**Background**

Laboratories and equipment builders join small vacuum lines, gauges and vent valves with KF10 and KF16 flanges. Joints are opened often, in cramped pipework and without tools. We need a hinged ring clamp, tightened by hand, that holds two such flanges on their centering ring and O-ring. We expect to sell 50,000 a year.

**Goals**

- One person fits and removes it without tools and without taking any piece off, also on upright pipes.
- It draws the flanges together from a slack O-ring until they seat on the centering ring.
- It holds the joint under vacuum, and to 10 bar gauge when an outer retaining ring supports the O-ring.
- It withstands a firm hand, 2 N·m if turned or 100 N if pulled, without a torque tool.
- It weighs no more than 70 g, since it often hangs on thin gauge tubes.
- It costs no more than 4 euros to make and assemble.

**Constraints**

- Flanges (ISO 2861, DIN 28403): 30 mm across, 3 mm thick at the rim, backs sloping 15 degrees, on a 20 mm tube. Rims of 2.9 mm also occur.
- O-ring section 5 mm; the centering ring stops the flanges 3.9 mm apart. Seated flanges measure 9.9 mm over the rims. The outer retaining ring is up to 32 mm across.
- Neighbouring fittings leave 19 mm along the pipe for the clamp's body and 32 mm for whatever the hand grips. Shut, nothing may reach more than 65 mm from the pipe's axis.
- Temperature: -10 to 150 °C, the range of the fluoroelastomer seal, including long bake-outs under load.
- Clean rooms: wiped with alcohol, no paint or other coat that flakes. The clamp touches neither vacuum nor process gas.

---

**What the joint asks of a hand**

1. *Stroke.* The slack O-ring holds the rims 5 + 2 × 3 = 11.0 mm apart over their edges; seated, they measure 9.9 mm. The clamp must close 1.1 mm. On 15 degree backs, each half moving 1 mm inward closes 2 × tan 15° = 0.54 mm, so each half travels at least 2 mm.

2. *Force.* At 10 bar the thrust, taken over the whole flange, is 1.0 × π/4 × 30² = 710 N. Squeezing the O-ring comes on top. The worst load on the clamp is the hand: 2 N·m on an M5 thread with a torque factor of 0.2 gives 2 / (0.2 × 0.005) = 2 kN.

**Closing 1.1 mm without knowing the rims**

3. *A screw, not a toggle lever.* Rims of 2.9 mm instead of 3 mm make the pair 0.2 mm thinner, which moves the closed fork by about 2 mm. A toggle has one closed position, so it would need an adjuster or a spring as well. A screw finds its own end. It costs time: one 0.8 mm turn closes the flanges by less than 0.1 mm, so a slack seal takes about 15 turns.

4. *The bolt swings.* It pivots in one fork and drops into the other, so the nut stays on. M4 would turn the same hand torque into 2.5 kN, more than the ring should see. M6 would still give 1.7 kN, but needs a wider eye and slot, and so a wider and heavier casting.

5. *Lever.* The hinge pins lie 24.5 mm from the pipe's axis and the bolt 25.5 mm on the other side. Each half therefore presses with 50 / 24.5 = 2.04 times the bolt's force, and the hinge carries 1.04 times it, 2.1 kN at most.

**One casting for both halves**

6. *Two pivots and a link.* A single hinge pin in double shear needs a tongue on one half and a fork on the other, so two castings and two dies. A link between two slotted ears lets one casting serve twice, turned over. It also lets the halves settle on the flanges. The cost limit decides this; the price is the link, an extra pin and an unused hole in the free fork.

7. *Aluminium A380, die cast.* At 100,000 halves a year a die pays. Zinc casts as well, but creeps under load at 150 °C. It is also about 2.4 times as dense: the two halves weigh about 44 g in aluminium and would pass 100 g in zinc.

8. *The die draws along the bolt.* Drawn along the pipe, the groove would be an undercut and need a slide. Drawn along the bolt, groove and both slots come free. The slots taper 3 degrees each way from the pins' plane and the sides 1.2 degrees. Pin seats are reamed through both cheeks in line.

**Wedging the rims, then stopping**

9. *Groove.* It is 9.8 mm wide at 30 mm diameter, with 15 degree flanks. The floor, 32.6 mm across, clears the rims by 1.3 mm and the 32 mm retaining ring by 0.3 mm. The 22 mm bore clears the tube by 1 mm.

10. *Only the middle 90 degrees of each half bears.* Beyond it each flank falls back 0.7 mm over a 30 degree ramp. The groove there is 9.8 + 1.4 = 11.2 mm wide at the rim's diameter, so its ends pass over 11.0 mm of slack joint. The pads' ends touch first, 45 degrees off the crown, where 1 mm of travel closes only 0.54 × cos 45° = 0.38 mm; each half therefore moves about 3 mm in all.

11. *The fork tips are the overload stop.* Once the flanges have seated, more torque only bends each half round the rims, and A380 yields near 160 MPa. The split faces therefore stand 0.6 mm back from the axis. About 2 mm stays between the tips on seated flanges, and by estimate they meet from about 750 N in the bolt. A groove 0.1 mm off in width moves this gap by about 1 mm, so the groove is gauged to 0.05 mm.

**Keeping the loose half level**

12. *Ear slot.* As cast, the tapered slot would grip the link only along a ridge. Broaching 0.25 mm off each wall there leaves parallel lands 2.4 mm apart for a 2.28 mm link. Each pivot then tilts about 0.12 / 9.5 = 0.7 degrees. On an upright pipe the far edge of the groove sags about 1 mm; its mouth there forgives 1.6 mm.

**The steel in the load path**

13. *Link.* C45 strip, blanked, hardened and nickel plated. Beside the eye it carries 2080 / (6.4 × 2.28) = 143 MPa.

14. *Pins.* Three alike, of hardened stainless 420, 2.96 mm across and formed from wire. Double shear at the hinge is 2080 / (2 × 6.9) = 151 MPa. Bending in the wide fork is harsher: 2000 × 6.6 / 8 = 1650 N·mm on a modulus of 2.55 mm³ gives some 650 MPa, so the pins must be hard. A knurl at one end holds each in a casting.

15. *Swing bolt.* 23MnB4, cold headed, thread rolled and tempered to class 8.8. The smallest section is at the eye: 2000 / 12.5 = 160 MPa.

**A nut for fingers, a washer for the fork**

16. *Wing nut.* Die-cast A380 again, for creep at 150 °C, nickel plated and then tapped. It bears on the washer with 2000 / 48 = 42 MPa. Its wings span 28 mm and stand 27 mm tall, beyond the bolt's end.

17. *Washer.* A bought 5.3 × 12 × 1 mm washer bridges the fork slot. Two lips, 0.8 mm high and 10 mm apart, keep it from sliding off the fork's end.

**Making**

- Clamp half, 100,000 a year: die cast, broach, drill and ream, tumble, polish.
- Link: pierce and blank, harden, tumble, nickel plate.
- Pin, 150,000 a year: cut and size from wire, knurl, harden, tumble, passivate.
- Swing bolt: head, roll thread, cross drill, temper, tumble, nickel plate.
- Wing nut: die cast, tumble, nickel plate, drill and tap.
- Washer: bought, nickel plated.

**Assembly**

1. Slide the link into the ear of one half and press in a pin.
2. Add the second half, turned over, and press in its pin.
3. Put the bolt's eye into the first half's fork, prop the fork with the jig's blade and press in the third pin.
4. Slip on the washer and run on the nut.
5. Check that all pivots swing freely.

**Check against the brief**

- *No tools, no piece removed:* met. With the halves held shut, the nut backs off about four turns to clear the lips; if the seal springs back fully, about 17. Nothing stops a user from unscrewing it completely.
- *Upright pipes:* to be tested; sag about 1 mm against 1.6 mm.
- *Draws a slack seal shut:* the travel is met on 3 mm rims: closing 1.1 mm takes about 15 turns, or 12 mm along the bolt. With the seal slack, about 7 mm of thread still engages. The force that squeezes the seal until the flanges seat is still to be measured.
- *Vacuum and 10 bar:* to be tested. At 750 N in the bolt each half presses with 1.5 kN; with friction of 0.2 the flanges close with about 3 kN, against 710 N of thrust plus the seal.
- *2 N·m:* to be tested. By estimate the ring reaches about 155 MPa against 160, small contact spots yield, and the first firm tightening takes about 0.65 mm off the fork gap for good. A margin of 3% on an estimate proves nothing, so the ring and its pads must be strengthened before that test.
- *2.9 mm rims:* not met. The tips meet about as the flanges seat, so no take-up is left. After one firm tightening on 3 mm rims they meet 0.65 mm too soon, and 2.9 mm flanges stop about 0.06 mm short of the centering ring. Before release the split faces must stand further back and the ring, which then bends further on 3 mm rims, must be made strong enough for it, cold and at 150 °C; this may cost more than the 8 g left and raise the price. The model still has the split faces 0.6 mm back and the ring not yet strengthened.
- *Mass:* met as drawn, 62 g of 70.
- *Cost:* not costed; quotes for the pieces and the assembly must be set against the 4 euros before release. One casting for both halves, a die for them without slides and three equal pins serve it.
- *Room along the pipe:* met, 16.5 mm of 19 for the body and 28 mm of 32 for the turning nut.
- *Reach:* met, 57 mm of 65 shut; about 62 mm while the seal is still slack.
- *-10 to 150 °C:* materials chosen for it, but A380 is weaker at 150 °C and creeps near its yield, so the ring as drawn isn't shown to hold. Once it is stronger, tightness through a bake-out is to be tested.
- *Clean room:* there is no paint, and alcohol attacks none of the metals; the nickel's hold on the nut through bake-outs is to be tested.
- *Service:* the pressed pins make a worn hinge a reason to discard the clamp; how many openings the pivots and the nut's aluminium thread last is to be tested.

design.py (build123d, millimetres) builds the pieces and their assembly, and ends with product, the parts list, where each made piece names the folder of its shop programs. Its other words: bodies: what moves as one, the first standing still; joins: how the copies of a body hold; joints: a tree, each at 0 in the pose drawn; after: joints that move first; holds_by: the pair that keeps a setting, or hand, or load; lifted: off the floor for this move; stops: copies that meet at the end of a range; order: each copy with the way it comes from, and how far; show: about six seconds of the product at work; comes_out: pulls right out; yearly: how many are made in a year; spec: the ratings, loads, sizes and flows of such a product.

FILE: design.py
from math import radians, tan

from build123d import *


# Groove for two KF10/16 flanges and their centering ring, 9.9 over the rims, ISO 2861 / DIN 28403
FLANGE_D = 30
GROOVE_W = 9.8  # at the flanges' rim
FLANK = 15
ROOT_D = 32.6
ROOT_R, RELIEF_ROOT_R = 1.3, 0.8
BORE_D, LEAD_IN = 22, 0.6
BEARING_ARC = 90  # the middle of each half bears on the flanges
RELIEF, RAMP, RAMP_R = 0.7, 30, 1  # beyond it the flanks ramp back, and pass the rims while the seal is still slack

# Clamp half: the origin is the pipe's axis, the die draws along y
WIDTH = 16.5
RING_D = 42
SPLIT_Y = 0.6  # the fork tips stay 2 apart on seated flanges, and meet as a stop before the ring is overstrained
SIDE_DRAFT, SLOT_DRAFT = 1.2, 3
EDGE_R = 0.7
BORE_CORNER_R, TIP_CORNER_R = 1.5, 0.8
EAR_X, EAR_Y, EAR_BLEND_R = 24, 12.2, 5
EAR_R = (EAR_Y - SPLIT_Y) / 2
FORK_X, FORK_Y, FORK_BLEND_R = -32, 12.8, 3
HINGE_X, BOLT_X, PIN_Y = 24.5, -25.5, 7
SLOT_FLOOR = 18.8
FORK_SLOT, SLOT_R = 6.6, 0.8
EAR_SLOT = 2.4  # 0.1 over the plated link, so that the loose half hangs level
EAR_SLOT_STOCK = 0.25  # broached off the cast walls, which leaves parallel lands round the pin
LIP_L, LIP_W, LIP_H = 2, 3, 0.8
EJECTOR_X, EJECTOR_Z, EJECTOR_D, EJECTOR_DEPTH = -22, 5.5, 3.6, 0.1

# Pins
PIN_SEAT_D = 3  # reamed through both cheeks
PIN_D, PIN_L, PIN_CHAMFER = PIN_SEAT_D - 0.04, 16, 0.3
KNURL_D, KNURL_L = 3.1, 4  # bites into the upper cheek
EYE_D = 3.1  # running fit of link and bolt

# Link
LINK_W, LINK_T = 9.5, 2.28  # clear of the round corners of its slot

# Swing bolt, M5 x 0.8; lengths from the pivot
THREAD_D, PITCH = 5, 0.8
SHANK_D = 4.4  # rolls to 6g, with room for the nickel
BOLT_L, THREAD_START = 42.5, 13.5
HEAD_D, HEAD_HALF_L, CONE_L = 6.3, 4.2, 2  # barrel head inside the fork
BOLT_CHAMFER = 0.5

# Washer
WASHER_BORE, WASHER_D, WASHER_T = 5.3, 12, 1

# Wing nut; heights from the face that bears on the washer
HUB_D, HUB_TOP_D, HUB_H, HUB_EDGE_R = 9.6, 8, 12, 0.3
NUT_MOUTH_D = 5.6  # countersink that starts the thread
NUT_H, WING_SPAN, WING_T = 27, 28, 4.2
WING_GAP = 9
WING_FOOT, WING_BELLY, WING_ROOT = (4, 3), (10, 12), (4.2, 11.5)  # radius and height on the wing's outline
WING_CORNER_R, WING_EDGE_R, WING_DRAFT = 1, 0.5, 3.5
RECESS = [(6.2, 16), (9.9, 16), (12.9, 25), (6.2, 25)]  # corners, as radius and height
RECESS_R, RECESS_DEPTH, RECESS_DRAFT = 2.1, 0.6, 25

LINK_OPEN, HALF_OPEN, BOLT_OUT = 11, 9.5, 50
WASHER_AT = 20.2  # from the bolt's pivot

# Travel, from shut
LINK_SWING = (-5.5, 185.5)  # the link meets the slot's floor at both ends
BOLT_SWING = (-34, 216)  # the shank meets the fork's floor at both ends
WASHER_IN = 8.8  # from the pivot, where the loose washer meets the fork's tip
SLACK_TURNS = 4  # of the nut, until the washer clears the lips
DRAW_TURNS, DRAW_ANGLE = 1.5, 1  # the nut's last turns draw the halves shut, which squeezes the seal


def slot(floor_x, width, draft=0, stock=0):
    """The room of a slot from its floor outward; as cast it is narrowest at the pin, where the die's halves meet."""
    with BuildPart() as room:
        with BuildSketch(Plane.XZ.offset(-PIN_Y)):
            with Locations((1.5 * floor_x, 0)):
                RectangleRounded(abs(floor_x) - 2 * stock, width - 2 * stock, SLOT_R - stock)
        extrude(amount=PIN_Y, taper=-draft, both=True)
    return room.part


def cored_slots():
    return [slot(SLOT_FLOOR, EAR_SLOT, SLOT_DRAFT, EAR_SLOT_STOCK), slot(-SLOT_FLOOR, FORK_SLOT, SLOT_DRAFT)]


def flank_z(radius):
    return GROOVE_W / 2 + (FLANGE_D / 2 - radius) * tan(radians(FLANK))


def groove_section(relief, root_r):
    """Half of the groove's section, from inside the bore over the lead-in and the flank to the root."""
    root, mouth = ROOT_D / 2, BORE_D / 2 + LEAD_IN
    side = [(root, flank_z(root)), (mouth, flank_z(mouth)), (mouth - 1, flank_z(mouth) + 1)]
    with BuildSketch() as section:
        Polygon((mouth - 1, 0), (root, 0), *[(r, z + relief) for r, z in side], align=None)
        fillet(section.vertices().sort_by_distance(side[0])[0], root_r)
    return section.sketch


def groove():
    """The groove's room: relieved all round, but for a pad with ramped ends on each flank."""
    relieved = groove_section(RELIEF, RELIEF_ROOT_R)
    ramps = [Rot(Z=end * BEARING_ARC / 2) * Pos(0, FLANGE_D / 2, GROOVE_W / 2) * Rot(-FLANK, end * RAMP, 0) for end in (1, -1)]
    with BuildPart() as room:
        with BuildSketch(Plane.XZ):
            add(relieved)
        revolve(axis=Axis.Z, revolution_arc=180)
        with BuildPart(mode=Mode.SUBTRACT):
            with BuildSketch(Plane.XZ):
                add(relieved - groove_section(0, ROOT_R))
            revolve(axis=Axis.Z, revolution_arc=180)
            for ramp in ramps:
                split(bisect_by=Plane(ramp))
        fillet([room.edges().sort_by_distance(ramp.position)[0] for ramp in ramps], RAMP_R)
        mirror(about=Plane.XY)
    return room.part


def make_clamp_half(machined=True):
    tip_x = FORK_X + (FORK_Y - SPLIT_Y) * tan(radians(SIDE_DRAFT))
    with BuildPart() as half:
        # Ring, fork and ear
        with BuildSketch() as outline:
            Circle(RING_D / 2)
            split(bisect_by=Plane.XZ.offset(-SPLIT_Y), keep=Keep.BOTTOM)
            Polygon((FORK_X, SPLIT_Y), (EAR_X, SPLIT_Y), (EAR_X, EAR_Y), (0, EAR_Y), (0, FORK_Y), (tip_x, FORK_Y), align=None)
            with Locations((EAR_X, SPLIT_Y + EAR_R)):
                Circle(EAR_R)
            Circle(BORE_D / 2, mode=Mode.SUBTRACT)
            for near, radius in [((RING_D / 3, EAR_Y), EAR_BLEND_R), ((-RING_D / 3, FORK_Y), FORK_BLEND_R),
                                 ((BORE_D / 2, SPLIT_Y), BORE_CORNER_R), ((-BORE_D / 2, SPLIT_Y), BORE_CORNER_R),
                                 ((FORK_X, SPLIT_Y), TIP_CORNER_R), ((tip_x, FORK_Y), TIP_CORNER_R)]:
                fillet(outline.vertices().sort_by_distance(near)[0], radius)
        extrude(amount=WIDTH, both=True)
        # Drafted sides with rounded edges
        split(bisect_by=Plane((0, SPLIT_Y, WIDTH / 2)).rotated((-SIDE_DRAFT, 0, 0)), keep=Keep.BOTTOM)
        split(bisect_by=Plane((0, SPLIT_Y, -WIDTH / 2)).rotated((SIDE_DRAFT, 0, 0)), keep=Keep.TOP)
        sides = half.faces().sort_by(Axis.Z)
        fillet(sides[0].edges() + sides[-1].edges(), EDGE_R)
        # Lips that keep the washer on the fork
        lip_z = WIDTH / 2 - FORK_Y * tan(radians(SIDE_DRAFT)) - LIP_W / 2
        with BuildPart() as lips:
            with BuildSketch(Plane.ZX.offset(FORK_Y - 1)):
                with Locations([(z, tip_x + LIP_L / 2) for z in (lip_z, -lip_z)]):
                    RectangleRounded(LIP_W, LIP_L, TIP_CORNER_R)
            extrude(amount=1 + LIP_H, taper=SLOT_DRAFT)
            fillet(lips.edges().group_by(Axis.Y)[-1], LIP_H / 2)
        # Groove, and the cored slots for link and bolt
        add([groove(), *cored_slots()], mode=Mode.SUBTRACT)
        # Ejector seats on the split face
        with BuildSketch(Plane.ZX.offset(SPLIT_Y)):
            with Locations((EJECTOR_Z, EJECTOR_X), (-EJECTOR_Z, EJECTOR_X)):
                Circle(EJECTOR_D / 2)
        extrude(amount=EJECTOR_DEPTH, mode=Mode.SUBTRACT)
        # Link slot and pin seats
        if machined:
            add(slot(SLOT_FLOOR, EAR_SLOT), mode=Mode.SUBTRACT)
            with Locations((HINGE_X, PIN_Y), (BOLT_X, PIN_Y)):
                Hole(PIN_SEAT_D / 2)
    return half.part


def make_link():
    with BuildPart() as link:
        with BuildSketch():
            SlotCenterToCenter(2 * PIN_Y, LINK_W, rotation=90)
            with Locations((0, PIN_Y), (0, -PIN_Y)):
                Circle(EYE_D / 2, mode=Mode.SUBTRACT)
        extrude(amount=LINK_T / 2, both=True)
    return link.part


def pin_profile():
    """Radius and height, from the plain end to the knurled one."""
    plain, knurl, step = PIN_D / 2, KNURL_D / 2, PIN_L - KNURL_L
    return [(0, 0), (plain - PIN_CHAMFER, 0), (plain, PIN_CHAMFER), (plain, step), (knurl, step + PIN_CHAMFER),
            (knurl, PIN_L - PIN_CHAMFER), (knurl - PIN_CHAMFER, PIN_L), (0, PIN_L)]


def make_pin():
    with BuildPart() as pin:
        with BuildSketch(Plane.XZ):
            Polygon(*pin_profile(), align=None)
        revolve(axis=Axis.Z)
    return pin.part


def make_swing_bolt():
    with BuildPart() as bolt:
        with BuildSketch(Plane.XZ):
            Polygon((0, -HEAD_HALF_L), (HEAD_D / 2, -HEAD_HALF_L), (HEAD_D / 2, HEAD_HALF_L), (SHANK_D / 2, HEAD_HALF_L + CONE_L),
                    (SHANK_D / 2, THREAD_START), (THREAD_D / 2, THREAD_START), (THREAD_D / 2, BOLT_L), (0, BOLT_L), align=None)
        revolve(axis=Axis.Z)
        rims = bolt.edges().filter_by(GeomType.CIRCLE).sort_by(Axis.Z)
        chamfer([rims[0], rims[-1]], BOLT_CHAMFER)
        with Locations(Plane.XZ):
            Hole(EYE_D / 2)
    return bolt.part


def make_washer():
    with BuildPart() as washer:
        with BuildSketch():
            Circle(WASHER_D / 2)
            Circle(WASHER_BORE / 2, mode=Mode.SUBTRACT)
        extrude(amount=WASHER_T)
    return washer.part


def make_wing_nut(tapped=True):
    with BuildPart() as nut:
        # One wing, drafted from its middle plane
        tip = (WING_SPAN / 2, NUT_H)
        with BuildSketch(Plane.XZ) as wing:
            with BuildLine():
                ThreePointArc(WING_FOOT, WING_BELLY, tip)
                Polyline(tip, (WING_GAP / 2, NUT_H), WING_ROOT, (THREAD_D / 2, WING_ROOT[1]), (THREAD_D / 2, WING_FOOT[1]), WING_FOOT)
            make_face()
            fillet(wing.vertices().sort_by(Axis.X)[-3:], WING_CORNER_R)
        extrude(amount=WING_T / 2, taper=WING_DRAFT, both=True)
        cheeks = nut.faces().sort_by(Axis.Y)
        fillet(cheeks[0].edges() + cheeks[-1].edges(), WING_EDGE_R)
        # Finger recess in each face
        with BuildSketch(Plane.XZ.offset(WING_T / 2)) as recess:
            Polygon(*RECESS, align=None)
            fillet(recess.vertices(), RECESS_R)
        hollow = extrude(amount=-RECESS_DEPTH, taper=RECESS_DRAFT, mode=Mode.SUBTRACT)
        mirror(hollow, Plane.XZ, mode=Mode.SUBTRACT)
        mirror(about=Plane.YZ)
        # Hub, tapped M5 right through
        with BuildSketch(Plane.YZ) as hub:
            shoulder = (HUB_TOP_D / 2, HUB_H - HUB_TOP_D / 2 * tan(radians(WING_DRAFT)))
            Polygon((0, 0), (HUB_D / 2, 0), shoulder, (0, HUB_H), align=None)
            fillet(hub.vertices().sort_by_distance(shoulder)[0], HUB_EDGE_R)
        revolve(axis=Axis.Z)
        if tapped:
            with Locations(Plane.YX):
                CounterSinkHole(THREAD_D / 2, NUT_MOUTH_D / 2, counter_sink_angle=90)
    return nut.part


# Places: the far half lies still, the others hang on it by their pins
MID_Z = WIDTH / 2
FAR = Pos(0, 0, MID_Z)
FAR_HINGE = FAR * Pos(HINGE_X, PIN_Y)
LINK = FAR_HINGE * Rot(Z=LINK_OPEN) * Pos(0, -PIN_Y)
NEAR_HINGE = LINK * Pos(0, -PIN_Y)
NEAR = NEAR_HINGE * Rot(Z=HALF_OPEN) * Pos(-HINGE_X, PIN_Y) * Rot(X=180)
PIVOT = FAR * Pos(BOLT_X, PIN_Y)
BOLT = PIVOT * Rot(Z=-BOLT_OUT) * Rot(X=90)

if __name__ == "__main__":
    half, pin = make_clamp_half(), make_pin()
    assembly = Compound(children=[
        FAR * half,  # Clamp half-1
        NEAR * half,  # Clamp half-2
        LINK * make_link(),  # Link-1
        *[place * Pos(Z=-PIN_L / 2) * pin for place in (FAR_HINGE, NEAR_HINGE, PIVOT)],  # Pin
        BOLT * make_swing_bolt(),  # Swing bolt-1
        BOLT * Pos(Z=WASHER_AT) * make_washer(),  # Washer-1
        BOLT * Pos(Z=WASHER_AT + WASHER_T) * make_wing_nut(),  # Wing nut-1
    ])

Z = [0, 0, 1]
ALONG_BOLT = list(BOLT.z_axis.direction)
SHUT = {"link": -LINK_OPEN, "jaw": -HALF_OPEN}
NUT_SEATED = (PIN_Y + FORK_Y - WASHER_AT) / PITCH * 360
NUT_SLACK = NUT_SEATED + SLACK_TURNS * 360
NUT_RANGE = [(place - WASHER_AT - WASHER_T) / PITCH * 360 for place in (THREAD_START + PITCH / 2, BOLT_L + WASHER_T)]
WASHER_RANGE = [place - WASHER_AT for place in (WASHER_IN, BOLT_L)]
LINK_RANGE = [angle - LINK_OPEN for angle in LINK_SWING]
JAW_RANGE = [angle - HALF_OPEN for angle in LINK_SWING]
BOLT_RANGE = [angle - BOLT_OUT for angle in BOLT_SWING]


def nut_at(angle):
    """The nut turned so far, with the washer against it."""
    return {"nut": angle, "washer": angle / 360 * PITCH}


product = {
    "name": "KF10/16 hinged wing-nut clamp",
    "yearly": 50000,
    "pieces": {
        "Clamp half": {"folder": "clamp_half", "material": "aluminium A380", "finish": "polished aluminium"},
        "Link": {"folder": "link", "material": "steel C45", "finish": "nickel"},
        "Swing bolt": {"folder": "swing_bolt", "material": "bolt steel 23MnB4", "finish": "nickel",
                       "threads": [{"male": True, "d": THREAD_D, "pitch": PITCH, "from": [0, 0, THREAD_START], "to": [0, 0, BOLT_L]}]},
        "Wing nut": {"folder": "wing_nut", "material": "aluminium A380", "finish": "nickel",  # holds its load at 150 C
                     "threads": [{"male": False, "d": THREAD_D, "pitch": PITCH, "from": [0, 0, 0], "to": [0, 0, HUB_H]}]},
        "Pin": {"folder": "pin", "material": "stainless steel 420", "finish": "stainless"},
        "Washer": {"bought": "plain washer M5, 5.3 x 12 x 1, nickel plated", "material": "steel DC01", "finish": "nickel", "grams": 0.7},
    },
    "bodies": {
        "far half": ["Clamp half-1", "Pin-1", "Pin-3"],
        "link": ["Link-1"],
        "near half": ["Clamp half-2", "Pin-2"],
        "bolt": ["Swing bolt-1"],
        "washer": ["Washer-1"],
        "nut": ["Wing nut-1"],
    },
    "joins": [["Pin-1", "Clamp half-1", "press"], ["Pin-2", "Clamp half-2", "press"], ["Pin-3", "Clamp half-1", "press"]],  # by their knurls
    "joints": [
        {"name": "link", "type": "hinge", "on": "far half", "moves": "link", "at": list(FAR_HINGE.position), "axis": Z,
         "range": LINK_RANGE, "holds_by": "hand"},
        {"name": "jaw", "type": "hinge", "on": "link", "moves": "near half", "at": list(NEAR_HINGE.position), "axis": Z,
         "range": JAW_RANGE, "holds_by": "hand"},
        {"name": "swing", "type": "hinge", "on": "far half", "moves": "bolt", "at": list(PIVOT.position), "axis": [0, 0, -1],
         "range": BOLT_RANGE, "after": {"link": 60, "jaw": 60}, "holds_by": "hand"},
        {"name": "washer", "type": "slide", "on": "bolt", "moves": "washer", "at": list(PIVOT.position), "axis": ALONG_BOLT,
         "range": WASHER_RANGE, "after": {"nut": NUT_RANGE[1]}, "comes_out": True, "holds_by": "hand"},  # it also spins and tilts freely
        {"name": "nut", "type": "screw", "on": "bolt", "moves": "nut", "at": list(PIVOT.position), "axis": ALONG_BOLT, "pitch": PITCH,
         "range": NUT_RANGE, "after": {"washer": WASHER_RANGE[0]}, "comes_out": True, "lifted": True},  # inward it stops on the thread's run-out
    ],
    "stops": [
        *[{"joint": "link", "at": end, "between": ["Link-1", "Clamp half-1"]} for end in LINK_RANGE],
        *[{"joint": "jaw", "at": end, "between": ["Clamp half-2", "Link-1"]} for end in JAW_RANGE],
        *[{"joint": "swing", "at": end, "between": ["Swing bolt-1", "Clamp half-1"]} for end in BOLT_RANGE],
        {"joint": "washer", "at": WASHER_RANGE[0], "between": ["Washer-1", "Clamp half-1"]},
    ],
    "order": [  # the press jig's blade props the fork while the bolt's pin goes in
        {"put": ["Clamp half-1"]},
        {"put": ["Link-1"], "from": [1, 0, 0], "travel": 20},
        {"put": ["Pin-1"], "from": Z, "travel": 20},
        {"put": ["Clamp half-2"], "from": [0, -1, 0], "travel": 20},
        {"put": ["Pin-2"], "from": Z, "travel": 20},
        {"put": ["Swing bolt-1"], "from": ALONG_BOLT, "travel": 20},
        {"put": ["Pin-3"], "from": Z, "travel": 20},
        {"put": ["Washer-1"], "from": ALONG_BOLT, "travel": 30},
        {"put": ["Wing nut-1"], "from": ALONG_BOLT, "travel": 30},
    ],
    "show": [
        {"move": {"link": 20, "jaw": 20, "swing": 70}, "seconds": 1},
        {"move": nut_at(NUT_SLACK), "seconds": 1.2},
        {"move": {**SHUT, "jaw": DRAW_ANGLE - HALF_OPEN}, "seconds": 1.1},
        {"move": {"swing": -BOLT_OUT}, "seconds": 0.9},
        {"move": nut_at(NUT_SEATED + DRAW_TURNS * 360), "seconds": 1},
        {"move": {**SHUT, **nut_at(NUT_SEATED)}, "seconds": 1},
    ],
    "spec": {
        "mates": [["Clamp half-1", "KF16 clamp", list(FAR.position), Z], ["Clamp half-2", "KF16 clamp", list(NEAR.position), Z]],  # one seat when shut
        "mbar": 1e-7, "bar": 10,  # of the flange joint; 10 bar needs a trapped ring
        "bake_c": 150, "range_c": [-10, 150],  # as the fluoroelastomer seal
        "vacuum": [], "wetted": [], "grams": 62,
        "loads": [{"joint": "nut", "newton_metres": 2}],  # a firm hand; from about 750 N in the bolt the fork tips meet and bear the rest
    },
}
